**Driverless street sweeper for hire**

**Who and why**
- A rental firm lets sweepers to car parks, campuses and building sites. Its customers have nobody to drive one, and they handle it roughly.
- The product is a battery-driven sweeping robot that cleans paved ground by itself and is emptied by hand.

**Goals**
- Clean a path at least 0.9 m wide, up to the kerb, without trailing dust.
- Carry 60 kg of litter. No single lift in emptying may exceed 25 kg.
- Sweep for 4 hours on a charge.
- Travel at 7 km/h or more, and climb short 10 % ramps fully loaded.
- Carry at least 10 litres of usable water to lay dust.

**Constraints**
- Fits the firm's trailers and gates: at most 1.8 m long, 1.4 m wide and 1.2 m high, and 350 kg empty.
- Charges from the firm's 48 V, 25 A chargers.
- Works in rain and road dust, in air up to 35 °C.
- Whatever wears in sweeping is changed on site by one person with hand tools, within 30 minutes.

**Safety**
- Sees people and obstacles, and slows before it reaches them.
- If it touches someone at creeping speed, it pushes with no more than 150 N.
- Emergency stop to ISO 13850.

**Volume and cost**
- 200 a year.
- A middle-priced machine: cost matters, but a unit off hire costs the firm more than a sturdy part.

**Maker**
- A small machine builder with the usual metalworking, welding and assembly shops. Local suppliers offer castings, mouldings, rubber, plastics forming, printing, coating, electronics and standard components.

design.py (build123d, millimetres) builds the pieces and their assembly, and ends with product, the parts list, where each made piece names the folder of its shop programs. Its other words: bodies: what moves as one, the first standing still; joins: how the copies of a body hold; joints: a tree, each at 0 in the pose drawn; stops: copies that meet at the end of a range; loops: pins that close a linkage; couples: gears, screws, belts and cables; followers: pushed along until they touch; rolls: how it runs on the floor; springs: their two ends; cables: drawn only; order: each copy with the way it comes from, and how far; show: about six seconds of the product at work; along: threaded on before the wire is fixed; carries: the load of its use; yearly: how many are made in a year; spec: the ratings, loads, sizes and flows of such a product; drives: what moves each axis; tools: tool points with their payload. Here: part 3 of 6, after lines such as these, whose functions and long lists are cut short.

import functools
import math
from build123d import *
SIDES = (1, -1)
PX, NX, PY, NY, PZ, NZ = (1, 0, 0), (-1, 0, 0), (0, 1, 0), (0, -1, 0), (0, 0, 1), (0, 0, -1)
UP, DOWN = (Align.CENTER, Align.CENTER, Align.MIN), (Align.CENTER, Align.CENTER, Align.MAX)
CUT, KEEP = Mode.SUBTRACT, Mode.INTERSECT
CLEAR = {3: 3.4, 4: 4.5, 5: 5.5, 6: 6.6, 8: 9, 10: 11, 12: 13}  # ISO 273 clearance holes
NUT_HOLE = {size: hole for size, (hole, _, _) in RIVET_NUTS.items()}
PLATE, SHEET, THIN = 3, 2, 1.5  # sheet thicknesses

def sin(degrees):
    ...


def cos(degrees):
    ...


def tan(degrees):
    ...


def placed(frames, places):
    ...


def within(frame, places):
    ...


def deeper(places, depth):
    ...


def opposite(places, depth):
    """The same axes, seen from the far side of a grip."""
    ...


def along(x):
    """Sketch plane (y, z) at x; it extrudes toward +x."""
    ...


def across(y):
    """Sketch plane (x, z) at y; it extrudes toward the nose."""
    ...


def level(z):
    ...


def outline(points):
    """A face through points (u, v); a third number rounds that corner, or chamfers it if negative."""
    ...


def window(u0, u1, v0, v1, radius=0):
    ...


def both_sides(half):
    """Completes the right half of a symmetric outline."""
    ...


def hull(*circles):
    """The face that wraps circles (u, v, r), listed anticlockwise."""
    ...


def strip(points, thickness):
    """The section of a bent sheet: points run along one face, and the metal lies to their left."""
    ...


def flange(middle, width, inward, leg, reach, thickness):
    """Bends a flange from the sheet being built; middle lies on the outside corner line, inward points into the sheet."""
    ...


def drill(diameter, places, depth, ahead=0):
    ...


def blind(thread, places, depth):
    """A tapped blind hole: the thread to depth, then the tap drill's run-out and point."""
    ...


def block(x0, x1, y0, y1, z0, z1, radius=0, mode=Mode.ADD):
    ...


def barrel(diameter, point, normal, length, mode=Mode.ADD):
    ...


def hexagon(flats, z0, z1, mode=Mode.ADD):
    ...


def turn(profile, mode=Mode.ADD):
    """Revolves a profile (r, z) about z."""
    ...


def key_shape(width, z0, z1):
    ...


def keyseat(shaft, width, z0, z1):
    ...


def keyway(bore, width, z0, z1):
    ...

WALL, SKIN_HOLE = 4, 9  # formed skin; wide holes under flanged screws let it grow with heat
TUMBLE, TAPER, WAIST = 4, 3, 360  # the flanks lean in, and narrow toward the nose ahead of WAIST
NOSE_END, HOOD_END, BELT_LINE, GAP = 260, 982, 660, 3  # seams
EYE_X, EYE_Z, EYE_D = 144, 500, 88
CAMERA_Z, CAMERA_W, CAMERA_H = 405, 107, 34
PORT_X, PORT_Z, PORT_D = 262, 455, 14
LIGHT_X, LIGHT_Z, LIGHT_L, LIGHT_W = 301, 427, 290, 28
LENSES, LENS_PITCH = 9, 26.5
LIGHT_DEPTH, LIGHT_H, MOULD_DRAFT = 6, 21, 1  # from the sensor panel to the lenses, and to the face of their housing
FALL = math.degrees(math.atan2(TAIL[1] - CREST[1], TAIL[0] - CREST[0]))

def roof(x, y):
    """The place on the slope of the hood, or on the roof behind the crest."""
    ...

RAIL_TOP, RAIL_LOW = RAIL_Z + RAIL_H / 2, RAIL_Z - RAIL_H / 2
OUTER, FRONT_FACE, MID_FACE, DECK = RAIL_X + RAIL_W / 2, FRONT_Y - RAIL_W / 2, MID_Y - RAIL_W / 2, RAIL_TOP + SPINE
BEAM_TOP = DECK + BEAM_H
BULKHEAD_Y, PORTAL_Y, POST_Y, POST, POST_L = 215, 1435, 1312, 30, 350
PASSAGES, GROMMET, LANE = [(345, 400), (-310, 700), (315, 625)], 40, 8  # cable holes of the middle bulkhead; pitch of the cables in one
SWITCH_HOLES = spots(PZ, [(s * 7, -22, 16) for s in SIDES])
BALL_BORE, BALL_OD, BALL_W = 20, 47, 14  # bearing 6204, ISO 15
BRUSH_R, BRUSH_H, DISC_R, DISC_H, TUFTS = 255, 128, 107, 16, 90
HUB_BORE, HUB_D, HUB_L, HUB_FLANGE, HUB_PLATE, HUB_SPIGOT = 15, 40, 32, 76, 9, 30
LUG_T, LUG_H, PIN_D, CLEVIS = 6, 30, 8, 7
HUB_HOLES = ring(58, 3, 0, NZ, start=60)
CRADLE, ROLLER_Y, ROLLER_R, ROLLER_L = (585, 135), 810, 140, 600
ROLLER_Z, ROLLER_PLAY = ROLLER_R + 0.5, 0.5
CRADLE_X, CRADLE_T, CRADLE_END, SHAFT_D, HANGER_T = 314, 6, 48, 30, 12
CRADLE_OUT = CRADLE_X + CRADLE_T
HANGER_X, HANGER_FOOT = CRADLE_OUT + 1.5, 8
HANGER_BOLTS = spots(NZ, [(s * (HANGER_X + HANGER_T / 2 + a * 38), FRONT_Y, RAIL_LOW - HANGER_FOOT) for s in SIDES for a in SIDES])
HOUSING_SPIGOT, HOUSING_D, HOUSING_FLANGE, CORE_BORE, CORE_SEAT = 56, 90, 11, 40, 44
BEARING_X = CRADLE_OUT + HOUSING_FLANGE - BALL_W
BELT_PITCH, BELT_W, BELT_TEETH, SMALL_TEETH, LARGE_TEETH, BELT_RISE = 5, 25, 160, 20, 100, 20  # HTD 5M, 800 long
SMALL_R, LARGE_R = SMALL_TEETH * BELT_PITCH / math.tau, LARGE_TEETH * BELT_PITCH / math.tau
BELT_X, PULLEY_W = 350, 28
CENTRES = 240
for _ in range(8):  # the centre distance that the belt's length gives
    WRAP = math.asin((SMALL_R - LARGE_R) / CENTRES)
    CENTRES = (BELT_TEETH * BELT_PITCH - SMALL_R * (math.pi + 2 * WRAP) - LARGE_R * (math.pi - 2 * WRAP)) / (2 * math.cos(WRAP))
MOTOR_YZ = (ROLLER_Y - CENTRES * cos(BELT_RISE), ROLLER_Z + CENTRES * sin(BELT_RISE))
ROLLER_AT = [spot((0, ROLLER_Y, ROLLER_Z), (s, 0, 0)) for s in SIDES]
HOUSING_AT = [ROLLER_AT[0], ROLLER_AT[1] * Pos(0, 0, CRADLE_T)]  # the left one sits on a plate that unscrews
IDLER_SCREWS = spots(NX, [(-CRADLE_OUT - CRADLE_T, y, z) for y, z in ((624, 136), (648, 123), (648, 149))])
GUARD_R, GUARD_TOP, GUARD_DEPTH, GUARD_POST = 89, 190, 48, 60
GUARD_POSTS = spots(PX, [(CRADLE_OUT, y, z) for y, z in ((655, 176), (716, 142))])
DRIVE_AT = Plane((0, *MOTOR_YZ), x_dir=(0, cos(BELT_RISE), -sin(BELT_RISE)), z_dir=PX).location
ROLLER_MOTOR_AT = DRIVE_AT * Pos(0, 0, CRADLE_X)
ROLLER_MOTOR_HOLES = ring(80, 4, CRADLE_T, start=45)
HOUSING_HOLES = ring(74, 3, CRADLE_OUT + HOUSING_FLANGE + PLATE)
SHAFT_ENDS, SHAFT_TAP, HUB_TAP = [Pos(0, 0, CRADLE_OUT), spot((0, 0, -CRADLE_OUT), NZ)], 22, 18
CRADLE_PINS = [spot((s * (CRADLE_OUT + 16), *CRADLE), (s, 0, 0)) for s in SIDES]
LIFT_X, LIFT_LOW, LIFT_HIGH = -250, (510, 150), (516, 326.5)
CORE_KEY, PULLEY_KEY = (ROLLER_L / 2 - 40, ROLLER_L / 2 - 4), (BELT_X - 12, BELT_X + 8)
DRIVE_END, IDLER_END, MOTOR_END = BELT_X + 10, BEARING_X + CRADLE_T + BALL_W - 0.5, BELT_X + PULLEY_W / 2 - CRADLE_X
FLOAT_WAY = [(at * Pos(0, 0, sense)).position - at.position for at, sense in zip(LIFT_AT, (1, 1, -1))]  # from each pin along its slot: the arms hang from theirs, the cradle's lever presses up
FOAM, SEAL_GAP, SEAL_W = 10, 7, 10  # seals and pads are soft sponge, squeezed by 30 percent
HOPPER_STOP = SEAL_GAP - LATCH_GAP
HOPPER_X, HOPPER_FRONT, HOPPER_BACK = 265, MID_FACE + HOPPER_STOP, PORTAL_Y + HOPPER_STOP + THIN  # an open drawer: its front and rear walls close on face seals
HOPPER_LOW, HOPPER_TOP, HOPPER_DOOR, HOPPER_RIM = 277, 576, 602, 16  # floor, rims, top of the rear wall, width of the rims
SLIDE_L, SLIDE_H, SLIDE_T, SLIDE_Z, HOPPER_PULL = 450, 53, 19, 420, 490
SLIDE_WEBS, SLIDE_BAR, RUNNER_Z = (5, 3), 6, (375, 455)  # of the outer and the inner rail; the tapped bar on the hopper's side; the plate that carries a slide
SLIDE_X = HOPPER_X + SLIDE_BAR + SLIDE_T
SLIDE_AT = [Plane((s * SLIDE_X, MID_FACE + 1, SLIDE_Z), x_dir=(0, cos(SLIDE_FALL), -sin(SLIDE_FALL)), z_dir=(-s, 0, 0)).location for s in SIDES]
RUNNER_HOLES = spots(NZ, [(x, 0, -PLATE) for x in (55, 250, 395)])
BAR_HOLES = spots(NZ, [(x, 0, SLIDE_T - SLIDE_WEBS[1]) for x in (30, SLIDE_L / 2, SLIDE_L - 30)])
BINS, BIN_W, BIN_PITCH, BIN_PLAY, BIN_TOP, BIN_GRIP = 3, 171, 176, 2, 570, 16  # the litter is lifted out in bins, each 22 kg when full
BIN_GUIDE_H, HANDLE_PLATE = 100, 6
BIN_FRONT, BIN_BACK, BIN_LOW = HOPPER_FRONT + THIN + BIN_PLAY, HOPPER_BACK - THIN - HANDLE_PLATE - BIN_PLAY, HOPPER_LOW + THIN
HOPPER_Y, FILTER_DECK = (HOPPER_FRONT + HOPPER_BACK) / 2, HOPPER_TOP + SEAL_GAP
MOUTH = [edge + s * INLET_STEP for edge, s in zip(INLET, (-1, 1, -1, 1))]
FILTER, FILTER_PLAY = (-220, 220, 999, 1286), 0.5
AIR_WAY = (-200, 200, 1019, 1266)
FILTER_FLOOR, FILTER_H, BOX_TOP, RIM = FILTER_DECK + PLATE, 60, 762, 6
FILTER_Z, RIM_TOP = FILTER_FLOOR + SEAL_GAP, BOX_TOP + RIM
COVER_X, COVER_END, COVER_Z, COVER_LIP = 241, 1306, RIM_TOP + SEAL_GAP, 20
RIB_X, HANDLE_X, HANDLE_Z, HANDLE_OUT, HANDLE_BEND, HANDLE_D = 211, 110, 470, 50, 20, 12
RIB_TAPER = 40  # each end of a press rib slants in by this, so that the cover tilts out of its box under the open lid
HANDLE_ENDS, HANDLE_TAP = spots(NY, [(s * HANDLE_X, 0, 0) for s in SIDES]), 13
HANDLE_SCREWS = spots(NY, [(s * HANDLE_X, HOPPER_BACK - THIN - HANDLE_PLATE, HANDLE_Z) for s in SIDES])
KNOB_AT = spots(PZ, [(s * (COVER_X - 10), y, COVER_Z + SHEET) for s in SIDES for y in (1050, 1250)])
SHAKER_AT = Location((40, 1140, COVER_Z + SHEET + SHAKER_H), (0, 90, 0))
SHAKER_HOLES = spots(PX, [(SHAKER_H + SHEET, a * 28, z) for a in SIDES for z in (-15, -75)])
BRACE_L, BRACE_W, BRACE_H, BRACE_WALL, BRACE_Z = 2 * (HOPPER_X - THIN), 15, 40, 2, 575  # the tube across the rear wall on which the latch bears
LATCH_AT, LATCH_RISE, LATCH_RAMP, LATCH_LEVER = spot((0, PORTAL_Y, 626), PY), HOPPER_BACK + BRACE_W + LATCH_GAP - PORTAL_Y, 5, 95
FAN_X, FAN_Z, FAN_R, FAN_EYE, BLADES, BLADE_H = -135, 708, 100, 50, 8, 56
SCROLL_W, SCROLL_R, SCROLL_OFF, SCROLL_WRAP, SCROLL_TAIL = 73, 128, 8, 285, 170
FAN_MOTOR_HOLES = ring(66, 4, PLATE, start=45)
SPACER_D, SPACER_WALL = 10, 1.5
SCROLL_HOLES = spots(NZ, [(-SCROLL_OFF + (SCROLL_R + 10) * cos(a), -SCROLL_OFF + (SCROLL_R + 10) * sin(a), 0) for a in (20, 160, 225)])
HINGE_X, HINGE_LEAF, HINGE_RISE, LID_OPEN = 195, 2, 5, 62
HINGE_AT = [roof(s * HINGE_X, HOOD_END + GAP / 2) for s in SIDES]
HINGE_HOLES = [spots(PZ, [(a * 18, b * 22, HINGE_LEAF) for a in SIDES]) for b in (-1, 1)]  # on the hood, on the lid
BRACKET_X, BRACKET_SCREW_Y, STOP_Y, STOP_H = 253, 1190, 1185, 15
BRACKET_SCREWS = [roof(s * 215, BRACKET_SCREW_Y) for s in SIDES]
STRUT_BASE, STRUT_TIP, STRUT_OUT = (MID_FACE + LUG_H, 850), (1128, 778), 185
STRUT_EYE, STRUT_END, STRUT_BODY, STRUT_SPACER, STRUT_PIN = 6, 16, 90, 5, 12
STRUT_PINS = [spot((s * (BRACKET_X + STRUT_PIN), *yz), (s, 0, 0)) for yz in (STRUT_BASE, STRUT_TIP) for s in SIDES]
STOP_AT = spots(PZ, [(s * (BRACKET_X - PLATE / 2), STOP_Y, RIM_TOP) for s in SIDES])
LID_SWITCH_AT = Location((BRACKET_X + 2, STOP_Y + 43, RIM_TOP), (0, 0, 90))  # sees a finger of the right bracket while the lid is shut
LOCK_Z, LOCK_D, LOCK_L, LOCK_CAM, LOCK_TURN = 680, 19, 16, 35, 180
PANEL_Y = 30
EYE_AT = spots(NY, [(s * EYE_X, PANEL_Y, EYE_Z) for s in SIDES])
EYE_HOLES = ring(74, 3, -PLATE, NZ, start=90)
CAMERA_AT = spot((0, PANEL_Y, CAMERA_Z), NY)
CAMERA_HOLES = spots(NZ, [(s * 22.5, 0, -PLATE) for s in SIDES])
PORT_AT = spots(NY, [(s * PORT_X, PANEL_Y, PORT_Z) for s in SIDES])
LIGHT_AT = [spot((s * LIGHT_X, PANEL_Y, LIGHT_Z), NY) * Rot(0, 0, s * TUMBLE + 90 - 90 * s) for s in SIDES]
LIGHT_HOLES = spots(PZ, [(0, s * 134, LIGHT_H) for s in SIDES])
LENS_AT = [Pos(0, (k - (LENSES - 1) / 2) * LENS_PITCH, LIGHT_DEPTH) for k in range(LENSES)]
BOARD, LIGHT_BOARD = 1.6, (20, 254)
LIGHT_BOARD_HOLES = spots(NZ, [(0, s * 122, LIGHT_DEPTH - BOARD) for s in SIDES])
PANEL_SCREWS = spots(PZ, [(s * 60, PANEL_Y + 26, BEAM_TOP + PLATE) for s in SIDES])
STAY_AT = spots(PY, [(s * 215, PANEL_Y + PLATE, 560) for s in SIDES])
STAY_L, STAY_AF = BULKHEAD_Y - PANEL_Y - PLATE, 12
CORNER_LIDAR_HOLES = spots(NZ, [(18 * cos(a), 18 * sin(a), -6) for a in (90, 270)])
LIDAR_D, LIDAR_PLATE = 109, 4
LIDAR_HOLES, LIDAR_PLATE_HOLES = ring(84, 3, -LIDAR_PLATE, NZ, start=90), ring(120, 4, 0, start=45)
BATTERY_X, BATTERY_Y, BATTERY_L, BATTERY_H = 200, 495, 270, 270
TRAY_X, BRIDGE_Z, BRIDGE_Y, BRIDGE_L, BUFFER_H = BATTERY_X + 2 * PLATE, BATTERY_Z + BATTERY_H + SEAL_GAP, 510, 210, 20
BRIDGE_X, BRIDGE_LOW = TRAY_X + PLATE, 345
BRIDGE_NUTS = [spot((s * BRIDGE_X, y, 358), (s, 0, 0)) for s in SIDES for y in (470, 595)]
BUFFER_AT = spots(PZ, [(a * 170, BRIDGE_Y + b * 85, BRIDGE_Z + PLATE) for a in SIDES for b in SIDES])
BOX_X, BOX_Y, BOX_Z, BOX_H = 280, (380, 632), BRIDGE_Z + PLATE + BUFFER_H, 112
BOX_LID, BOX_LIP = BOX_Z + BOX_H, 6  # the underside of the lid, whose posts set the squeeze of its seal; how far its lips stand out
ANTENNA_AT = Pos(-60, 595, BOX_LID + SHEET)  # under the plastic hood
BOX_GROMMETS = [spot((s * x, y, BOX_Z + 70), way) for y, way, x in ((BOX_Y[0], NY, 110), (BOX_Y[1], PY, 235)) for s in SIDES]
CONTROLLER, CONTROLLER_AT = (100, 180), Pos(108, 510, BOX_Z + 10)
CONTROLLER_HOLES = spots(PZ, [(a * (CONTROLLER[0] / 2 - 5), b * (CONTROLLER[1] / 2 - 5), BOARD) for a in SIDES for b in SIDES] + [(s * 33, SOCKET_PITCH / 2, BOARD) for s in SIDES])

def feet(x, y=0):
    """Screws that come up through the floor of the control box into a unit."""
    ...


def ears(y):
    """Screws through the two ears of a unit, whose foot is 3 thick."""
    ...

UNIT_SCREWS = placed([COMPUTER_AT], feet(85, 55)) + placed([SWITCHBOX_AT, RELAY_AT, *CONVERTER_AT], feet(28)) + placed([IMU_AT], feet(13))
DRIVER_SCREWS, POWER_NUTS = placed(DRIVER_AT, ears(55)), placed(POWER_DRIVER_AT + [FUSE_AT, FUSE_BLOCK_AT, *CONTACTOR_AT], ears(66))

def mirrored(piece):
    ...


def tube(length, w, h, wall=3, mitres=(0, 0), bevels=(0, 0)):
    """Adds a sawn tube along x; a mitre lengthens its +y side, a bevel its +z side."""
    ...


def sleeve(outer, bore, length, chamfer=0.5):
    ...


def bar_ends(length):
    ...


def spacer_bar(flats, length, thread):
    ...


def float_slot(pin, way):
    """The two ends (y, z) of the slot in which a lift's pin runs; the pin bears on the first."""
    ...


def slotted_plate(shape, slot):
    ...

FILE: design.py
def tufts(radius, z):
    """A level section round the bristles, with a furrow between each two tufts."""
    return Wire.make_polygon([(r * cos(180 * k / TUFTS), r * sin(180 * k / TUFTS), z) for k in range(2 * TUFTS) for r in [radius * (0.96 if k % 2 else 1)]])


def make_bristles():
    root = BRUSH_H - DISC_H
    with BuildPart() as bristles:
        add(Solid.make_loft([tufts(BRUSH_R - 20, 0), tufts(BRUSH_R, 18), tufts(DISC_R + 3, root)], ruled=True))
        turn([(0, 0), (BRUSH_R - 45, 0), (DISC_R - 30, root), (0, root)], CUT)
    return bristles.part


# ================================================================ Main roller
def make_hanger():
    with BuildPart() as hanger:
        (y, z), top = CRADLE, RAIL_LOW - HANGER_FOOT
        shape = [(FRONT_FACE + 7, top), (FRONT_FACE + 7, z - 22, 30), (y + 22, z - 22, 20), (y + 22, z + 22, 20), (FRONT_FACE + 52, z + 30, 12), (FRONT_FACE + 52, top)]
        extrude(Plane.YZ * outline(shape), amount=HANGER_T / 2, both=True)
        barrel(18, (-HANGER_T, *CRADLE), PX, 2 * HANGER_T, CUT)
    return hanger.part


def make_hanger_foot():
    with BuildPart() as foot:
        block(-52, 52, FRONT_FACE + 1, FRONT_FACE + 58, RAIL_LOW - HANGER_FOOT, RAIL_LOW, 8)
        drill(CLEAR[8], within(Pos(HANGER_X + HANGER_T / 2, 0, 0), HANGER_BOLTS[:2]), HANGER_FOOT)
    return foot.part


def make_cradle_shaft():
    with BuildPart() as shaft:
        Cylinder(SHAFT_D / 2, 2 * CRADLE_OUT)
        blind(12, SHAFT_ENDS, SHAFT_TAP)
    return shaft.part


def housing_seat(at):
    drill(HOUSING_SPIGOT + 0.2, [at], 0, 400)
    drill(6, placed([at], HOUSING_HOLES), 30)


def make_drive_arm():
    with BuildPart() as arm:
        extrude(along(CRADLE_X) * hull((*CRADLE, 26), (ROLLER_Y, ROLLER_Z, CRADLE_END), (*MOTOR_YZ, 54)), amount=CRADLE_T)
        drill(SHAFT_D + 0.4, CRADLE_PINS, 30)
        drill(6, GUARD_POSTS, CRADLE_T)
        housing_seat(HOUSING_AT[0])
        for place, d in [(ROLLER_MOTOR_AT, 51)] + [(ROLLER_MOTOR_AT * Pos(at.position.X, at.position.Y), CLEAR[6]) for at in ROLLER_MOTOR_HOLES]:
            extrude(Plane(place) * hull((-2, 0, d / 2), (3, 0, d / 2)), amount=CRADLE_T, mode=CUT)  # slots to tighten the belt
    return arm.part


def make_idler_arm():
    with BuildPart() as arm:
        extrude(along(-CRADLE_OUT) * hull((*CRADLE, 26), *[(at.position.Y, at.position.Z, 11) for at in IDLER_SCREWS[1:]]), amount=CRADLE_T)
        drill(SHAFT_D + 0.4, CRADLE_PINS, 30)
        drill(6, IDLER_SCREWS, 2 * CRADLE_T)
    return arm.part


def make_idler_plate():
    nose, low, high = [(at.position.Y, at.position.Z, 11) for at in IDLER_SCREWS]
    with BuildPart() as plate:  # comes away with its bearing and hub, and frees the roller
        extrude(along(-CRADLE_OUT - CRADLE_T) * hull(nose, low, (ROLLER_Y, ROLLER_Z, CRADLE_END), high), amount=CRADLE_T)
        drill(CLEAR[6], IDLER_SCREWS, CRADLE_T)
        housing_seat(HOUSING_AT[1])
    return plate.part


def guard_corners(radius):
    """The corners of a rim that keeps a distance from the roller's axis, from the front round below to the rear."""
    sides, rise = (235, 270, 315, 360), GUARD_TOP - ROLLER_Z
    between = [Vector(cos((a + b) / 2), sin((a + b) / 2)) * (radius / cos((b - a) / 2)) for a, b in zip(sides, sides[1:])]
    corners = [Vector((radius - rise * sin(sides[0])) / cos(sides[0]), rise), *between, Vector(radius, rise)]
    return [(ROLLER_Y + corner.X, ROLLER_Z + corner.Y) for corner in corners]


def make_belt_guard():
    face = CRADLE_OUT + GUARD_POST + SHEET
    corners = [Vector(face, *corner) for corner in guard_corners(GUARD_R)]
    with BuildPart() as guard:  # closes the belt drive from below; rail and panel cover it above
        tip, *rest = guard_corners(GUARD_R - 2 * SHEET)
        extrude(along(face - SHEET) * outline([(*tip, 7.5), *rest]), amount=SHEET)
        for a, b, before, after in zip(corners, corners[1:], (30, 4, 4, 4), (4, 4, 4, 6)):
            heading = (b - a).normalized()
            flange((a + b + heading * (before - after)) / 2, (b - a).length - before - after, Vector(PX).cross(heading), NX, GUARD_DEPTH, SHEET)
        drill(CLEAR[6], GUARD_POSTS, 0, GUARD_POST + SHEET)
    return guard.part


def make_cradle_lever():
    slot = float_slot(LIFT_LOW, FLOAT_WAY[2])
    with BuildPart() as lever:
        slotted_plate(hull((*CRADLE, 26), *[(*end, 10) for end in slot[::-1]]), slot)
        barrel(SHAFT_D + 0.4, (-LUG_T, *CRADLE), PX, 2 * LUG_T, CUT)
    return lever.part


def make_lift_post():
    y, z = LIFT_HIGH
    with BuildPart() as post:
        shape = [(FRONT_FACE + 5, RAIL_TOP), (FRONT_FACE + 35, RAIL_TOP), (FRONT_FACE + 35, z - 9, 6), (y + 9, z - 9, 8), (y + 9, z + 9, 8), (FRONT_FACE + 5, z + 24, 15)]
        extrude(Plane.YZ * outline(shape), amount=LUG_T / 2, both=True)
        barrel(PIN_D, (-LUG_T, y, z), PX, 2 * LUG_T, CUT)
    return post.part


def make_bearing_housing():
    spigot, face = HOUSING_SPIGOT / 2, CRADLE_OUT + HOUSING_FLANGE
    with BuildPart() as housing:
        turn([(20.5, CRADLE_X), (spigot, CRADLE_X, -0.8), (spigot, CRADLE_OUT), (HOUSING_D / 2 - 1, CRADLE_OUT, -0.5), (HOUSING_D / 2 - 1, face, -0.5), (BALL_OD / 2, face, -0.5), (BALL_OD / 2, BEARING_X), (20.5, BEARING_X)])
        drill(CLEAR[6], HOUSING_HOLES, 20)
    return housing.part


def make_bearing_cover():
    with BuildPart() as cover:
        barrel(HOUSING_D, (0, 0, CRADLE_OUT + HOUSING_FLANGE), PZ, PLATE)
        drill(41, [Location()], 0, 400)
        drill(CLEAR[6], HOUSING_HOLES, PLATE)
    return cover.part


def roller_hub(shoulder, end):
    """Adds a hub: its spigot enters the roller's core, and its collar keeps string from the bearing."""
    face, spigot, seat = ROLLER_L / 2 + ROLLER_PLAY, CORE_BORE / 2 - 0.1, (BALL_BORE + 0.008) / 2  # k5 seat
    turn([(0, face - CORE_SEAT), (spigot, face - CORE_SEAT, -1), (spigot, face), (27, face, -0.5), (27, face + 4, -0.5), (13, face + 4), (13, shoulder, -0.3), (seat, shoulder), (seat, end, -0.6), (0, end)])
    blind(8, [Pos(0, 0, end)], HUB_TAP)


def make_drive_hub():
    with BuildPart() as hub:
        roller_hub(BEARING_X, DRIVE_END)
        keyseat(CORE_BORE, 8, *CORE_KEY)
        keyseat(BALL_BORE, 6, *PULLEY_KEY)
    return hub.part


def make_idler_hub():
    with BuildPart() as hub:
        roller_hub(BEARING_X + CRADLE_T, IDLER_END)
    return hub.part


def make_pulley_spacer():
    return sleeve(27, BALL_BORE + 0.2, BELT_X - PULLEY_W / 2 - BEARING_X - BALL_W, 0.3)


def make_roller_core():
    half = ROLLER_L / 2
    with BuildPart() as core:
        Cylinder(55, ROLLER_L)
        for s in SIDES:
            barrel(CORE_BORE, (0, 0, s * half), (0, 0, -s), CORE_SEAT + 6, CUT)
        Cylinder(48, ROLLER_L - 2 * CORE_SEAT - 12, mode=CUT)
        keyway(CORE_BORE, 8, half - CORE_SEAT, half)
    return core.part


def make_roller_bristles():
    with BuildPart() as rows:  # twelve rows of tufts on a common backing
        with BuildSketch():
            Circle(57)
            with PolarLocations(0, 12, start_angle=15):
                Polygon((50, -4), (ROLLER_R - 0.5, -11), (ROLLER_R - 0.5, 11), (50, 4), align=None)
            Circle(55, mode=CUT)
        extrude(amount=ROLLER_L / 2 - 2, both=True)
    return rows.part


def belt_point(s, h):
    """The point s along the belt's pitch line from the top of the small pulley, and h outside it."""
    run, round_large = CENTRES * math.cos(WRAP), LARGE_R * (math.pi - 2 * WRAP)
    if s < run:
        return (SMALL_R + h) * math.sin(WRAP) + s * math.cos(WRAP), (SMALL_R + h) * math.cos(WRAP) - s * math.sin(WRAP)
    if s < run + round_large:
        angle = math.pi / 2 - WRAP - (s - run) / LARGE_R
        return CENTRES + (LARGE_R + h) * math.cos(angle), (LARGE_R + h) * math.sin(angle)
    s -= run + round_large
    if s < run:
        return CENTRES + (LARGE_R + h) * math.sin(WRAP) - s * math.cos(WRAP), -(LARGE_R + h) * math.cos(WRAP) - s * math.sin(WRAP)
    angle = WRAP - math.pi / 2 - (s - run) / SMALL_R
    return (SMALL_R + h) * math.cos(angle), (SMALL_R + h) * math.sin(angle)


def make_belt():
    tooth = [(-1.5, -0.55), (-0.8, -2.5), (0.8, -2.5), (1.5, -0.55)]
    with BuildPart() as belt:
        extrude(hull((0, 0, SMALL_R + 1.2), (CENTRES, 0, LARGE_R + 1.2)), amount=BELT_W / 2, both=True)
        extrude(outline([belt_point((k + 0.5) * BELT_PITCH + s, h) for k in range(BELT_TEETH) for s, h in tooth]), amount=BELT_W, both=True, mode=CUT)
    return belt.part


def pulley_teeth(radius, count, first):
    """Adds the toothed rim of a pulley; first is the angle of one groove."""
    groove = [(-1.7, -0.65), (-1, -2.8), (1, -2.8), (1.7, -0.65)]
    angles = [(first + (k * BELT_PITCH + s) / radius, radius + h) for k in range(count) for s, h in groove]
    extrude(outline([(r * math.cos(angle), r * math.sin(angle)) for angle, r in angles]), amount=PULLEY_W / 2, both=True)


def make_small_pulley():
    with BuildPart() as pulley:
        pulley_teeth(SMALL_R, SMALL_TEETH, math.pi / 2 - WRAP - BELT_PITCH / 2 / SMALL_R)
        for s in SIDES:
            barrel(38, (0, 0, s * PULLEY_W / 2), (0, 0, s), 1.5)
        Cylinder(7, 2 * PULLEY_W, mode=CUT)
        keyway(14, 5, -PULLEY_W, PULLEY_W)
    return pulley.part


def make_large_pulley():
    turned_by = math.atan2(DRIVE_AT.x_axis.direction.dot(ROLLER_AT[0].y_axis.direction), DRIVE_AT.x_axis.direction.dot(ROLLER_AT[0].x_axis.direction))
    with BuildPart() as pulley:
        pulley_teeth(LARGE_R, LARGE_TEETH, turned_by + math.pi / 2 - WRAP - (BELT_PITCH / 2 - CENTRES * math.cos(WRAP)) / LARGE_R)
        for s in SIDES:
            turn([(24, s * 4), (68, s * 4), (70, s * PULLEY_W), (22, s * PULLEY_W)], CUT)
        Cylinder(BALL_BORE / 2 + 0.01, 2 * PULLEY_W, mode=CUT)
        keyway(BALL_BORE, 6, -PULLEY_W, PULLEY_W)
    return pulley.part


# ================================================================ Hopper, filter and fan
HOPPER_SECTION = [(HOPPER_FRONT, HOPPER_TOP), (HOPPER_FRONT, HOPPER_LOW), (HOPPER_BACK, HOPPER_LOW), (HOPPER_BACK, HOPPER_DOOR)]
BIN_SECTION = [(BIN_FRONT, MOUTH[2] - 5), (BIN_FRONT, BIN_LOW), (BIN_BACK, BIN_LOW), (BIN_BACK, BIN_TOP)]  # low in front, under the hopper's mouth
RIM_L = HOPPER_BACK - HOPPER_FRONT - 2 * THIN


def make_hopper_tub():
    with BuildPart() as tub:
        extrude(Plane.YZ * strip(HOPPER_SECTION, THIN), amount=HOPPER_X - THIN, both=True)
        extrude(across(HOPPER_FRONT + THIN) * window(*MOUTH, 15), amount=THIN, mode=CUT)
        drill(CLEAR[6], HANDLE_SCREWS, HANDLE_PLATE + THIN)
    return tub.part


def make_hopper_side():
    half, below = (HOPPER_BACK - HOPPER_FRONT) / 2, HOPPER_TOP - 2 * THIN
    with BuildPart() as side:  # its rim is bent outward, and carries a seal
        extrude(along(-THIN) * outline(both_sides([(half, HOPPER_LOW, 2 * THIN), (half, below - 4), (RIM_L / 2, below - 4), (RIM_L / 2, below)])), amount=THIN)
        flange((-THIN, 0, HOPPER_TOP), RIM_L, NZ, PX, HOPPER_RIM + THIN, THIN)
    return side.part


def make_hopper_brace():
    with BuildPart() as brace:  # carries the latch's force out to the hopper's sides
        tube(BRACE_L, BRACE_W, BRACE_H, BRACE_WALL)
    return brace.part


def make_slide_bar():
    with BuildPart() as bar:
        block(10, SLIDE_L - 10, -15, 15, SLIDE_T, SLIDE_T + SLIDE_BAR, 3)
        drill(5, BAR_HOLES, SLIDE_WEBS[1] + SLIDE_BAR)
    return bar.part


def make_bin_tub():
    with BuildPart() as tub:
        extrude(Plane.YZ * strip(BIN_SECTION, THIN), amount=BIN_W / 2 - THIN, both=True)
    return tub.part


def make_bin_side():
    with BuildPart() as side:
        extrude(Plane.YZ * outline([(BIN_FRONT, BIN_TOP, 10), *[(*corner, 2 * THIN) for corner in BIN_SECTION[1:]]]), amount=THIN / 2, both=True)
    return side.part


def make_bin_grip():
    return sleeve(BIN_GRIP, BIN_GRIP - 2 * THIN, BIN_W - 2 * THIN, 0)


def make_bin_guide():
    front, back, top = HOPPER_FRONT + THIN, HOPPER_BACK - THIN, BIN_LOW + BIN_GUIDE_H
    with BuildPart() as guide:  # stands between two bins, and stiffens the floor
        extrude(Plane.YZ * outline([(front, BIN_LOW, -3), (back, BIN_LOW, -3), (back, top, 10), (front, top, 10)]), amount=THIN / 2, both=True)
    return guide.part


def make_handle_plate():
    half, head = HOPPER_X - 10, HEADS["ISO10642"][6][0]
    with BuildPart() as plate:  # spreads the handle's load over the thin wall; the bins slide past it, so the screws are sunk
        extrude(across(HOPPER_BACK - THIN) * window(-half, half, HANDLE_Z - 20, HANDLE_Z + 20, 10), amount=HANDLE_PLATE)
        with Locations(*HANDLE_SCREWS):
            CounterSinkHole(CLEAR[6] / 2, head / 2, HANDLE_PLATE + 1, 90)
    return plate.part


def make_hopper_handle():
    with BuildPart() as handle:
        with BuildLine() as path:
            FilletPolyline((-HANDLE_X, 0), (-HANDLE_X, HANDLE_OUT), (HANDLE_X, HANDLE_OUT), (HANDLE_X, 0), radius=HANDLE_BEND)
        with BuildSketch(Plane(path.line @ 0, z_dir=path.line % 0)):
            Circle(HANDLE_D / 2)
        sweep()
        blind(6, HANDLE_ENDS, HANDLE_TAP)
    return handle.part


RUNNER_TAB = (400, 430)  # enters a slot in the bulkhead; the rear end lies in a notch of the portal, so that cut edges set the width between the slides


def make_runner():
    (low, high), (tab_low, tab_high) = RUNNER_Z, RUNNER_TAB
    shape = [(MID_FACE, low), (PORTAL_Y, low), (PORTAL_Y, high), (MID_FACE, high), (MID_FACE, tab_high), (MID_FACE - PLATE, tab_high), (MID_FACE - PLATE, tab_low), (MID_FACE, tab_low)]
    with BuildPart() as runner:
        extrude(Plane.YZ * outline(shape), amount=PLATE / 2, both=True)
        drill(CLEAR[5], within(Pos(SLIDE_X + PLATE / 2, 0, 0), placed(SLIDE_AT[:1], RUNNER_HOLES)), PLATE)
    return runner.part


def slide_rail(half, low, high, groove=0, floor=0):
    """Adds a rail of the telescopic slide, along x, with the groove in which the next one runs; balls and end stops are left out"""
    block(0, SLIDE_L, -half, half, low, high)
    if groove:
        block(0, SLIDE_L, -groove, groove, floor, high, mode=CUT)
    drill(11, BAR_HOLES, 0, SLIDE_T)  # the way in of the inner rail's screws


def make_slide_outer_rail():
    with BuildPart() as rail:
        slide_rail(SLIDE_H / 2, 0, 14, 23.5, SLIDE_WEBS[0])
        drill(5, RUNNER_HOLES, PLATE + SLIDE_WEBS[0])
    return rail.part


def make_slide_middle_rail():
    with BuildPart() as rail:
        slide_rail(23.4, SLIDE_WEBS[0] + 0.3, 16, 19.4, 9)
    return rail.part


def make_slide_inner_rail():
    with BuildPart() as rail:
        slide_rail(19.3, 9.3, SLIDE_T)
        drill(CLEAR[5], BAR_HOLES, SLIDE_WEBS[1])
    return rail.part


def gasket(opening):
    u0, u1, v0, v1 = opening
    with BuildPart() as seal:
        block(u0 - SEAL_W, u1 + SEAL_W, v0 - SEAL_W, v1 + SEAL_W, 0, FOAM, 15 + SEAL_W)
        block(*opening, 0, FOAM, 15, CUT)
    return seal.part


def make_inlet_seal():
    with BuildPart() as seal:  # it reaches up to the rim, and so closes the hopper's front edge too
        block(MOUTH[0] - SEAL_W, MOUTH[1] + SEAL_W, MOUTH[2] - SEAL_W, HOPPER_TOP - 1, 0, FOAM, 4)
        block(*MOUTH, 0, FOAM, 15, CUT)
    return seal.part


def foam_strip(width, length):
    with BuildPart() as pad:
        block(-width / 2, width / 2, -length / 2, length / 2, 0, FOAM, 3)
    return pad.part


def make_rim_seal():
    """Rides on the hopper, and meets only the smooth underside of the deck."""
    return foam_strip(12, RIM_L - 2 * FOAM)


def make_door_seal():
    return foam_strip(12, 2 * HOPPER_X)


def make_deck_seal():
    return gasket(AIR_WAY)


def make_filter_deck():
    half = HOPPER_X + HOPPER_RIM + 9
    with BuildPart() as deck:
        section = strip([(-half, FILTER_DECK + 25), (-half, FILTER_DECK), (half, FILTER_DECK), (half, FILTER_DECK + 25)], PLATE)
        extrude(across(PORTAL_Y - PLATE) * section, amount=PORTAL_Y - PLATE - MID_FACE)
        block(*AIR_WAY, FILTER_DECK, FILTER_FLOOR, 15, CUT)
    return deck.part


def make_filter_box():
    half, back = FILTER[1] + FILTER_PLAY + SHEET, FILTER[3] + FILTER_PLAY + SHEET
    with BuildPart() as box:
        extrude(level(FILTER_FLOOR) * strip([(half, MID_FACE), (half, back), (-half, back), (-half, MID_FACE)], SHEET), amount=BOX_TOP - FILTER_FLOOR)
    return box.part


def make_hopper_stop():
    with BuildPart() as stop:  # takes the knock of the hopper, and spares the inlet seal
        block(-20, 20, -20, 20, 0, HOPPER_STOP, 4)
    return stop.part

def make_filter_stop():
    with BuildPart() as stop:
        extrude(across(FILTER[2] - FILTER_PLAY) * window(-200, 200, FILTER_FLOOR, FILTER_Z + 6), amount=PLATE)
    return stop.part


def cover_frame(front, z, thickness, hole):
    """Adds the ring round the filter's way in, with holes for the cover's knobs."""
    block(-COVER_X, COVER_X, front, COVER_END, z, z + thickness, 4)
    block(FILTER[0] - 1, FILTER[1] + 1, FILTER[2] - 1, FILTER[3] + 1, z, z + thickness, 4, CUT)
    drill(hole, KNOB_AT, 20, FOAM)


def make_filter_rim():
    with BuildPart() as rim:
        cover_frame(MID_FACE, BOX_TOP, RIM, 6)
        for s in SIDES:
            block(*sorted((s * (COVER_X - 10), s * (BRACKET_X + 12))), STOP_Y - 14, STOP_Y + 14, BOX_TOP, RIM_TOP, 5)
        block(COVER_X - 10, BRACKET_X + 38, STOP_Y + 4, STOP_Y + 58, BOX_TOP, RIM_TOP, 5)
        drill(4, placed([LID_SWITCH_AT], SWITCH_HOLES), 16 + RIM)
        drill(6, STOP_AT, RIM)
    return rim.part


def make_cover_seal():
    with BuildPart() as seal:
        cover_frame(MID_FACE + 2, RIM_TOP, FOAM, CLEAR[6])
    return seal.part


def make_filter_cover():
    front, lip = MID_FACE + 2, COVER_Z + COVER_LIP
    with BuildPart() as cover:  # its lips keep it flat on the seal between the knobs
        extrude(Plane.YZ * strip([(front, lip), (front, COVER_Z), (COVER_END, COVER_Z), (COVER_END, lip)], SHEET), amount=COVER_X, both=True)
        drill(CLEAR[6], KNOB_AT, SHEET)
        drill(CLEAR[5], placed([SHAKER_AT], SHAKER_HOLES), SHEET)
    return cover.part


def make_press_rib():
    front, back, low = FILTER[2] + 6, FILTER[3] - 6, FILTER_Z + FILTER_H
    with BuildPart() as rib:  # holds the filter down, and passes the shaker's blows to it
        extrude(Plane.YZ * outline([(front, COVER_Z), (front + RIB_TAPER, low), (back - RIB_TAPER, low), (back, COVER_Z)]), amount=SHEET / 2, both=True)
        extrude(Plane.YZ * window(front + RIB_TAPER + 15, back - RIB_TAPER - 15, low + 22, COVER_Z - 22, 15), amount=SHEET, both=True, mode=CUT)
    return rib.part


def make_filter_frame():
    with BuildPart() as frame:
        block(*FILTER, 0, FILTER_H, 5)
        block(*AIR_WAY, 0, FILTER_H, mode=CUT)
    return frame.part


def make_filter_pleats():
    pleats, step = 20, (AIR_WAY[1] - AIR_WAY[0]) / 40
    folds = [(AIR_WAY[0] + k * step, FILTER_H - 8 if k % 2 else 3) for k in range(2 * pleats + 1)]
    with BuildPart() as medium:
        extrude(across(AIR_WAY[3]) * outline(folds + [(x, z + 5) for x, z in folds[::-1]]), amount=AIR_WAY[3] - AIR_WAY[2])
    return medium.part


def make_cover_knob():
    with BuildPart() as knob:
        turn([(0, -16), (3, -16), (3, 0), (7, 0), (7, 10), (15, 12), (15, 22, 3), (0, 22)])
        with Locations((0, 0, 17)), PolarLocations(18, 5):
            Cylinder(6, 14, mode=CUT)
    return knob.part


def make_scroll():
    inner, outer, tongue = SCROLL_R, SCROLL_R + SHEET, SCROLL_WRAP - 270
    with BuildPart() as scroll:
        with BuildSketch(level(PLATE)), Locations((-SCROLL_OFF, -SCROLL_OFF)):
            Circle(outer)
            Circle(inner, mode=CUT)
            Polygon((0, 0), (0, -2 * outer), (2 * outer, -2 * outer), (2 * outer, -2 * outer * tan(tongue)), align=None, mode=CUT)
            Polygon((0, -outer), (SCROLL_TAIL, -outer), (SCROLL_TAIL, -inner), (0, -inner), align=None)
        extrude(amount=SCROLL_W)
    return scroll.part


def make_scroll_spacer():
    return sleeve(SPACER_D, SPACER_D - 2 * SPACER_WALL, SCROLL_W, 0)


def make_fan_plate():
    reach = SCROLL_R + 20
    with BuildPart() as plate:
        extrude(hull((-SCROLL_OFF, -SCROLL_OFF, reach), (SCROLL_TAIL - SCROLL_OFF - 8, -SCROLL_OFF - reach + 10, 10), (SCROLL_TAIL - SCROLL_OFF - 8, -30, 10)), amount=PLATE)
        drill(40.3, [Pos(0, 0, PLATE)], PLATE)
        drill(CLEAR[5], FAN_MOTOR_HOLES, PLATE)
        drill(CLEAR[6], SCROLL_HOLES, PLATE)
    return plate.part


def make_impeller_disc():
    with BuildPart() as disc:
        Cylinder(FAN_R, SHEET, align=DOWN)
        drill(HUB_SPIGOT + 0.2, [Location()], SHEET)
        drill(CLEAR[6], HUB_HOLES, 0, SHEET)
    return disc.part


def make_impeller_blade():
    with BuildPart() as blade:
        extrude(Plane.XZ * outline([(FAN_EYE - 4, 0), (FAN_R - 2, 0), (FAN_R - 2, BLADE_H), (FAN_EYE + 8, BLADE_H)]), amount=SHEET / 2, both=True)
    return blade.part


def make_impeller_ring():
    return sleeve(2 * FAN_R, 2 * FAN_EYE + 8, SHEET, 0)


def make_latch_base():
    with BuildPart() as base:
        turn([(0, -14), (4, -14), (4, 0), (11, 0), (11, LATCH_RISE), (5, LATCH_RISE), (5, LATCH_RISE + 8.1), (9, LATCH_RISE + 8.1), (9, LATCH_RISE + 11, 1), (0, LATCH_RISE + 11)])
    return base.part


def make_latch_tongue():
    with BuildPart() as tongue:
        extrude(level(LATCH_RISE) * hull((0, 0, 12), (6, 38, 6), (-14, 38, 6)), amount=8)
        ramp = outline([(-3, LATCH_RISE), (-21, LATCH_RISE + LATCH_RAMP), (-21, LATCH_RISE)])  # draws the hopper in against its seals
        extrude(across(50) * ramp, amount=36, mode=CUT)
        drill(10.1, [Pos(0, 0, LATCH_RISE + 8)], 8)
        block(-5, 5, 14, LATCH_LEVER, LATCH_RISE + 8, LATCH_RISE + 16, 4)
    return tongue.part


# ================================================================ Lid
@functools.cache
def make_right_lid_bracket():
    seat = roof(0, HOOD_END + 8) * Pos(0, 0, -WALL)
    tip, stop = [(seat.inverse() * Pos(0, *yz)).position for yz in (STRUT_TIP, (STOP_Y, RIM_TOP + STOP_H))]
    length = stop.Y + 56
    with BuildPart() as bracket:
        extrude(Plane(seat * across(length).location) * strip([(BRACKET_X, -130), (BRACKET_X, 0), (HINGE_X - 32, 0)], PLATE), amount=length)
        side_view = [(0, 0), (0, -22, 5), (50, -22, 10), (tip.Y - 20, tip.Z - 14, 10), (tip.Y + 14, tip.Z - 14, 10), (stop.Y - 20, stop.Z - 20 * tan(-FALL), 6),
                     (stop.Y + 25, stop.Z + 25 * tan(-FALL), 4), (stop.Y + 30, stop.Z - 11, 4), (length, stop.Z - 11, 4), (length, 0)]
        extrude(Plane(seat * along(0).location) * outline(side_view), amount=BRACKET_X, mode=KEEP)
        drill(NUT_HOLE[5], placed(HINGE_AT[:1], HINGE_HOLES[1]), 12)
        drill(NUT_HOLE[6], BRACKET_SCREWS[:1], 10)
        drill(5, STRUT_PINS[2:3], 30)
    return bracket.part


def make_left_lid_bracket():
    return mirrored(make_right_lid_bracket())


def hinge_leaf(way, knuckles, holes):
    with BuildPart() as leaf:
        block(-30, 30, *sorted((way * 6, way * 32)), 0, HINGE_LEAF, 3)
        for x0, x1 in knuckles:
            barrel(10, (x0, 0, HINGE_RISE), PX, x1 - x0)
            block(x0, x1, *sorted((0, way * 10)), 0, HINGE_LEAF)
        drill(CLEAR[5], holes, HINGE_LEAF)
        barrel(5 if way < 0 else 5.1, (-30, 0, HINGE_RISE), PX, 60, Mode.ADD if way < 0 else CUT)
    return leaf.part


def make_hinge_fixed_leaf():
    return hinge_leaf(-1, [(-26, -12), (12, 26)], HINGE_HOLES[0])


def make_hinge_moving_leaf():
    return hinge_leaf(1, [(-11.8, 11.8)], HINGE_HOLES[1])


def strut_eye(x, way):
    with BuildPart() as eye:  # flat, its neck pointing along way
        Cylinder(6, STRUT_EYE)
        with Locations((way * (STRUT_END - 3) / 2, 0, 0)):
            Box(STRUT_END - 3, 9.6, STRUT_EYE)
        with Locations(Location((way * (STRUT_END - 1.5), 0, 0), (0, 90, 0))):
            Cylinder(5.4, 3)  # the round shoulder
        Cylinder(3.05, STRUT_EYE, mode=CUT)
    return eye.part.moved(Location((x, 0, 0)))


def make_strut_tube():
    mouth = STRUT_END + STRUT_BODY
    with BuildPart() as tube:
        with Locations(Location((STRUT_END, 0, 0), (0, 90, 0))):
            Cylinder(7.5, STRUT_BODY, align=(Align.CENTER, Align.CENTER, Align.MIN))
        fillet(tube.faces().sort_by(Axis.X)[0].edges(), 3)
        fillet(tube.faces().sort_by(Axis.X)[-1].edges(), 1.5)
        with Locations(Location((mouth - 9, 0, 0), (0, 90, 0))):
            Torus(8.1, 1.2, mode=CUT)  # the groove rolled in to hold the rod's guide
        with Locations(Location((mouth, 0, 0), (0, 90, 0))):
            Cylinder(3.1, STRUT_BODY - 6, align=(Align.CENTER, Align.CENTER, Align.MAX), mode=CUT)
        add(strut_eye(0, 1))
    return tube.part


def make_strut_rod():
    with BuildPart() as rod:
        with Locations(Location((STRUT_OUT - STRUT_END, 0, 0), (0, 90, 0))):
            Cylinder(3, 85, align=(Align.CENTER, Align.CENTER, Align.MAX))
        add(strut_eye(STRUT_OUT, -1))
    return rod.part


def make_strut_spacer():
    return sleeve(10, 6.2, STRUT_SPACER, 0)


def make_lid_stop():
    with BuildPart() as stop:
        turn([(0, -8), (3, -8), (3, 0), (10, 0), (10, STOP_H), (0, STOP_H)])
    return stop.part


def make_lock_barrel():
    with BuildPart() as lock:
        turn([(6.55, -LOCK_L), (LOCK_D / 2, -LOCK_L), (LOCK_D / 2, 0), (11.5, 0), (11.5, 2.5, -1), (6.55, 2.5)])
    return lock.part


def make_lock_plug():
    with BuildPart() as plug:
        barrel(13, (0, 0, 2.5), NZ, LOCK_L + 2.7)
        block(-1.15, 1.15, -3.9, 3.9, -13.5, 2.5, mode=CUT)  # keyway
    return plug.part


def make_lock_cam():
    near = -LOCK_L - 0.2
    with BuildPart() as cam:  # lies level under the portal's ear; half a turn frees the lid
        extrude(level(near - 2) * outline([(-8, -8, 7), (LOCK_CAM, -8, 3), (LOCK_CAM, 8, 3), (-8, 8, 7)]), amount=2)
        hexagon(8, near - 5.3, near - 2)
    return cam.part


# ================================================================ Sensors and lights
def make_sensor_panel():
    low, high = LIGHT_Z - LIGHT_L / 2 - 2, LIGHT_Z + LIGHT_L / 2 + 2
    edge = [LIGHT_X - (z - LIGHT_Z) * tan(TUMBLE) + LIGHT_W / 2 for z in (low, high)]
    with BuildPart() as panel:
        half = [(112, BEAM_TOP + 12), (130, BEAM_TOP + 28, 5), (275, BEAM_TOP + 28, 10), (285, low, 6), (edge[0], low, 6), (edge[1], high, 12), (200, high + 6, 20)]
        extrude(across(PANEL_Y + PLATE) * outline(both_sides(half)), amount=PLATE)
        flange((0, PANEL_Y, BEAM_TOP), 200, PZ, PY, 40, PLATE)
        extrude(across(PANEL_Y + PLATE) * window(-80, 80, 450, 550, 20), amount=PLATE, mode=CUT)
        drill(34.4, EYE_AT, PLATE)
        drill(12, PORT_AT, PLATE)
        drill(CLEAR[4], placed(EYE_AT, EYE_HOLES) + placed([CAMERA_AT], CAMERA_HOLES), PLATE)
        drill(14, [CAMERA_AT] + placed(LIGHT_AT, [Pos(0, LENS_PITCH / 2)]), PLATE)  # ways for the plugs
        drill(NUT_HOLE[4], placed(LIGHT_AT, LIGHT_HOLES), 30)
        drill(CLEAR[6], PANEL_SCREWS + STAY_AT, PLATE)
    return panel.part


def make_panel_stay():
    return spacer_bar(STAY_AF, STAY_L, 6)


EYE_R, EYE_FRONT = EYE_D / 2 - 0.7, PANEL_Y + 0.5
HORN = [(EYE_R - 2.6, EYE_FRONT), (28, 10), (27.9, 8)]  # the hollow face of an eye, from its rim inward


def bosses(diameter, hole, places, length, depth):
    """Moulded bosses, from their free ends at the places; both sizes have draft."""
    with Locations(*places):
        Cone(diameter / 2, diameter / 2 + length * tan(MOULD_DRAFT), length, align=UP)
        Cone(hole / 2, hole / 2 - depth * tan(0.6), depth, align=UP, mode=CUT)


def make_eye():
    with BuildPart() as eye:  # the horn of an ultrasonic ranger
        bosses(7.6, 3.35, opposite(EYE_HOLES, PLATE), 25, 25)
        turn([(0, EYE_FRONT), *HORN, (0, 8)], CUT)
        turn([(31.2, 8), (EYE_R - 0.05, EYE_FRONT - 3), (EYE_R, EYE_FRONT), *HORN])
    return eye.part


def make_ranger():
    with BuildPart() as ranger:
        turn([(0, -26), (17, -26, 2), (17, 0), (31, 0), (31, 8), (27, 8), (25, 10, 2), (0, 11)])
    return ranger.part


def make_camera_case():
    with BuildPart() as case:
        with BuildSketch():
            SlotOverall(CAMERA_W - 1.5, CAMERA_H - 1.5)
        extrude(amount=PANEL_Y + 0.5)
        with BuildSketch(level(PANEL_Y - 2)):
            SlotOverall(CAMERA_W - 7, CAMERA_H - 7)
        extrude(amount=3, mode=CUT)
        drill(4, CAMERA_HOLES, PLATE + 9)
    return case.part


def make_camera_glass():
    with BuildPart() as glass:
        with BuildSketch(level(PANEL_Y - 2)):
            SlotOverall(CAMERA_W - 7, CAMERA_H - 7)
        extrude(amount=2)
        for x, d in ((-25, 9), (12, 11), (26, 9)):  # imagers and projector
            barrel(d, (x, 0, PANEL_Y), NZ, 1, CUT)
    return glass.part


def make_port_camera():
    with BuildPart() as camera:
        turn([(0, -14), (6, -14), (6, 0), (PORT_D / 2, 0), (PORT_D / 2, PANEL_Y + 1, 1), (4, PANEL_Y + 1), (3, PANEL_Y), (0, PANEL_Y)])
    return camera.part


def light_form(inset, height):
    with BuildPart() as form:
        extrude(key_shape(LIGHT_W - 0.8 - 2 * inset, 0.8 + inset - LIGHT_L / 2, LIGHT_L / 2 - 0.8 - inset), amount=height, taper=MOULD_DRAFT)
    return form.part


def make_light_housing():
    with BuildPart() as housing:
        add(light_form(0, LIGHT_H))
        add(light_form(2, LIGHT_H - 3), mode=CUT)
        bosses(8.4, 4.8, deeper(LIGHT_HOLES, LIGHT_H), LIGHT_H - 2, LIGHT_H)
        bosses(6, 2.3, opposite(LIGHT_BOARD_HOLES, BOARD), LIGHT_H - LIGHT_DEPTH - 2, 12)
        drill(20.5, LENS_AT, 0, LIGHT_H)
    return housing.part


def make_lens():
    with BuildPart() as lens:
        turn([(4, 0), (6, 0), (11, 10), (11, 12), (10, 12), (10, 17, 3), (4, 18.5), (3, 17), (0, 17), (0, 4), (4, 4)])
    return lens.part


def circuit_board(size, holes):
    with BuildPart() as board:
        block(-size[0] / 2, size[0] / 2, -size[1] / 2, size[1] / 2, 0, BOARD, 2)
        drill(3.2, holes, 20, 20)
    return board.part


def make_light_board():
    return circuit_board(LIGHT_BOARD, LIGHT_BOARD_HOLES)


def make_controller_board():
    return circuit_board(CONTROLLER, CONTROLLER_HOLES)


def make_corner_lidar():
    with BuildPart() as lidar:
        with BuildSketch():
            RectangleRounded(55, 55, 5, rotation=45)
        extrude(amount=44)
        turn([(0, 44), (25, 44), (21.5, 76), (22.5, 76), (22, 83, 1), (0, 83)])
        with Locations((0, 0, 83)), PolarLocations(21, 8, start_angle=22.5):
            Box(8, 5, 6, mode=CUT)
        barrel(15, (-28, 0, 16), NX, 16)  # M12 plug
        drill(4, CORNER_LIDAR_HOLES, 6 + 9)
    return lidar.part


def make_lidar_base():
    with BuildPart() as base:
        turn([(0, 0), (LIDAR_D / 2, 0), (LIDAR_D / 2, 10, -1), (0, 10)])
        drill(5, LIDAR_HOLES, LIDAR_PLATE + 9)
    return base.part


def make_lidar_window():
    with BuildPart() as glass:
        barrel(LIDAR_D - 2, (0, 0, 10), PZ, 51)
    return glass.part


def make_lidar_cap():
    with BuildPart() as cap:
        turn([(0, 61), (LIDAR_D / 2, 61), (LIDAR_D / 2, 79, 4), (0, 81)])
    return cap.part


def make_lidar_plate():
    with BuildPart() as plate:
        Cylinder(67, LIDAR_PLATE, align=DOWN)
        drill(24, [Location()], LIDAR_PLATE)
        drill(CLEAR[5], LIDAR_HOLES, LIDAR_PLATE)
        drill(CLEAR[4], LIDAR_PLATE_HOLES, LIDAR_PLATE)
    return plate.part


def make_roof_camera():
    with BuildPart() as camera:
        turn([(0, -16), (6, -16), (6, 0), (13, 0), (12, 32, 9), (0, 32)])
        barrel(10, (0, -9, 19), NY, 5)
    return camera.part


# ================================================================ Battery, controls and water
def make_battery():
    with BuildPart() as battery:
        block(-BATTERY_X, BATTERY_X, -BATTERY_L / 2, BATTERY_L / 2, 0, BATTERY_H, 6)
        block(-190, -140, -BATTERY_L / 2 - 22, -BATTERY_L / 2 + 4, 200, 250, 3)  # plug, reached from the left side
    return battery.part


def make_battery_bridge():
    top = BRIDGE_Z + PLATE
    with BuildPart() as bridge:
        extrude(across(BRIDGE_Y) * strip([(BRIDGE_X, BRIDGE_LOW), (BRIDGE_X, top), (-BRIDGE_X, top), (-BRIDGE_X, BRIDGE_LOW)], PLATE), amount=BRIDGE_L / 2, both=True)
        block(-90, 90, BRIDGE_Y - 70, BRIDGE_Y + 70, BRIDGE_Z, top, 20, CUT)
        for at in BRIDGE_NUTS[:2]:  # slots drop over the tray's studs
            slot = Pos(at.position.Y, at.position.Z + CLEAR[6] / 2) * key_shape(CLEAR[6], -30, 0)
            extrude(Plane.YZ * slot, amount=BRIDGE_X, both=True, mode=CUT)
        drill(CLEAR[6], BUFFER_AT, PLATE)
        drill(5, POWER_NUTS, 8)  # clinch studs
    return bridge.part


def make_box_buffer():
    with BuildPart() as mount:
        Cylinder(12.5, BUFFER_H, align=UP)
        drill(6, bar_ends(BUFFER_H), 8)
    return mount.part


def make_battery_pad():
    with BuildPart() as pad:
        block(-15, 15, -90, 90, -FOAM, 0, 4)
    return pad.part


BOX_SECTION = [(BOX_Y[0], BOX_LID - SEAL_GAP), (BOX_Y[0], BOX_Z), (BOX_Y[1], BOX_Z), (BOX_Y[1], BOX_LID - SEAL_GAP)]


def make_control_box():
    with BuildPart() as box:  # its ends are welded on all round
        extrude(Plane.YZ * strip(BOX_SECTION, SHEET), amount=BOX_X - SHEET, both=True)
        drill(GROMMET, BOX_GROMMETS, SHEET)
        drill(CLEAR[6], BUFFER_AT, 0, BUFFER_H + 5)
        drill(CLEAR[4], UNIT_SCREWS, SHEET)
        drill(4.2, placed([CONTROLLER_AT], CONTROLLER_HOLES), 15)  # clinch standoffs
    return box.part


def make_box_end():
    with BuildPart() as end:
        extrude(Plane.YZ * outline([(y, z, 2 * SHEET * (z == BOX_Z)) for y, z in BOX_SECTION]), amount=SHEET / 2, both=True)
    return end.part


def make_box_lid():
    middle, top, setback = sum(BOX_Y) / 2, BOX_LID + SHEET, 2 * SHEET
    half_x, half_y = BOX_X + BOX_LIP, (BOX_Y[1] - BOX_Y[0]) / 2 + BOX_LIP
    with BuildPart() as lid:
        block(setback - half_x, half_x - setback, middle + setback - half_y, middle + half_y - setback, BOX_LID, top)
        for s in SIDES:
            flange((s * half_x, middle, top), 2 * (half_y - setback), (-s, 0, 0), NZ, 16, SHEET)
            flange((0, middle + s * half_y, top), 2 * (half_x - setback), (0, -s, 0), NZ, 16, SHEET)
        drill(CLEAR[6], BUFFER_AT, 0, 200)
        drill(12.2, [ANTENNA_AT], SHEET)
    return lid.part


def make_box_seal():
    with BuildPart() as seal:
        for out, mode in ((2, Mode.ADD), (2 - SEAL_W, CUT)):
            block(-BOX_X - out, BOX_X + out, BOX_Y[0] - out, BOX_Y[1] + out, -FOAM, 0, 4, mode)
    return seal.part


def make_antenna():
    with BuildPart() as antenna:
        turn([(0, -12), (6, -12), (6, 0), (24, 0), (24, 15, 8), (0, 15)])
    return antenna.part


def make_post(length):
    with BuildPart() as post:
        hexagon(10, 0, length)
        barrel(6, (0, 0, 0), NZ, 8)
        drill(6, [Pos(0, 0, length)], 14)
    return post.part


def make_standoff():
    return sleeve(4.2, 3, 10, 0)


def boxed_unit(x, y, height, holes, fins=0):
    """An electronic unit in a case, tapped M4 from below."""
    with BuildPart() as unit:
        block(-x / 2, x / 2, -y / 2, y / 2, 0, height, 3)
        if fins:
            with Locations((0, 0, height)), GridLocations(x / (fins + 1), 0, fins, 1):
                Box(x / (fins + 1) / 2, y, 14, mode=CUT)
        drill(4, holes, SHEET + 9)
    return unit.part


def make_computer():
    return boxed_unit(200, 140, 55, feet(85, 55), 15)


def make_network_switch():
    return boxed_unit(90, 60, 28, feet(28))


def make_inertial_unit():
    return boxed_unit(40, 40, 20, feet(13))


def make_safety_relay():
    return boxed_unit(76, 100, 24, feet(28))


def make_converter():
    return boxed_unit(76, 76, 34, feet(28), 7)


def eared_foot(width, reach):
    block(-width / 2, width / 2, -reach - 8, reach + 8, 0, 3, 4)
    drill(CLEAR[5], ears(reach), 3)


def motor_driver(width, reach, height):
    with BuildPart() as driver:
        eared_foot(width, reach)
        block(-width / 2, width / 2, 9 - reach, reach - 9, 3, height, 3)
        with Locations((0, 0, height)), GridLocations(width / 8, 0, 7, 1):
            Box(width / 16, 2 * reach, 12, mode=CUT)
    return driver.part


def make_motor_driver():
    return motor_driver(70, 55, 32)


def make_power_driver():
    return motor_driver(88, 66, 42)


def make_fuse_holder():
    with BuildPart() as holder:
        eared_foot(36, 66)
        block(-18, 18, -55, 55, 3, 32, 4)
    return holder.part


def make_contactor():
    with BuildPart() as contactor:
        eared_foot(56, 66)
        turn([(0, 3), (28, 3), (28, 58, 3), (0, 58)])
        for s in SIDES:
            barrel(8, (0, s * 14, 58), PZ, 14)
    return contactor.part


def make_stop_body():
    with BuildPart() as button:
        turn([(0, -46), (10, -46), (10, -14), (11, -14), (11, 0), (14.75, 0), (14.75, 11, 1), (8, 11), (8, 20), (0, 20)])
    return button.part


def make_stop_head():
    with BuildPart() as head:
        turn([(0, 20), (14, 20), (20, 26), (20, 37, 6), (0, 39)])
    return head.part


def make_key_switch():
    with BuildPart() as switch:
        turn([(0, -42), (10, -42), (10, -14), (11, -14), (11, 0), (14.75, 0), (14.75, 12, 1.5), (9, 12), (9, 20, 1), (0, 20)])
        block(-1, 1, -5, 5, 12, 20, mode=CUT)
    return switch.part
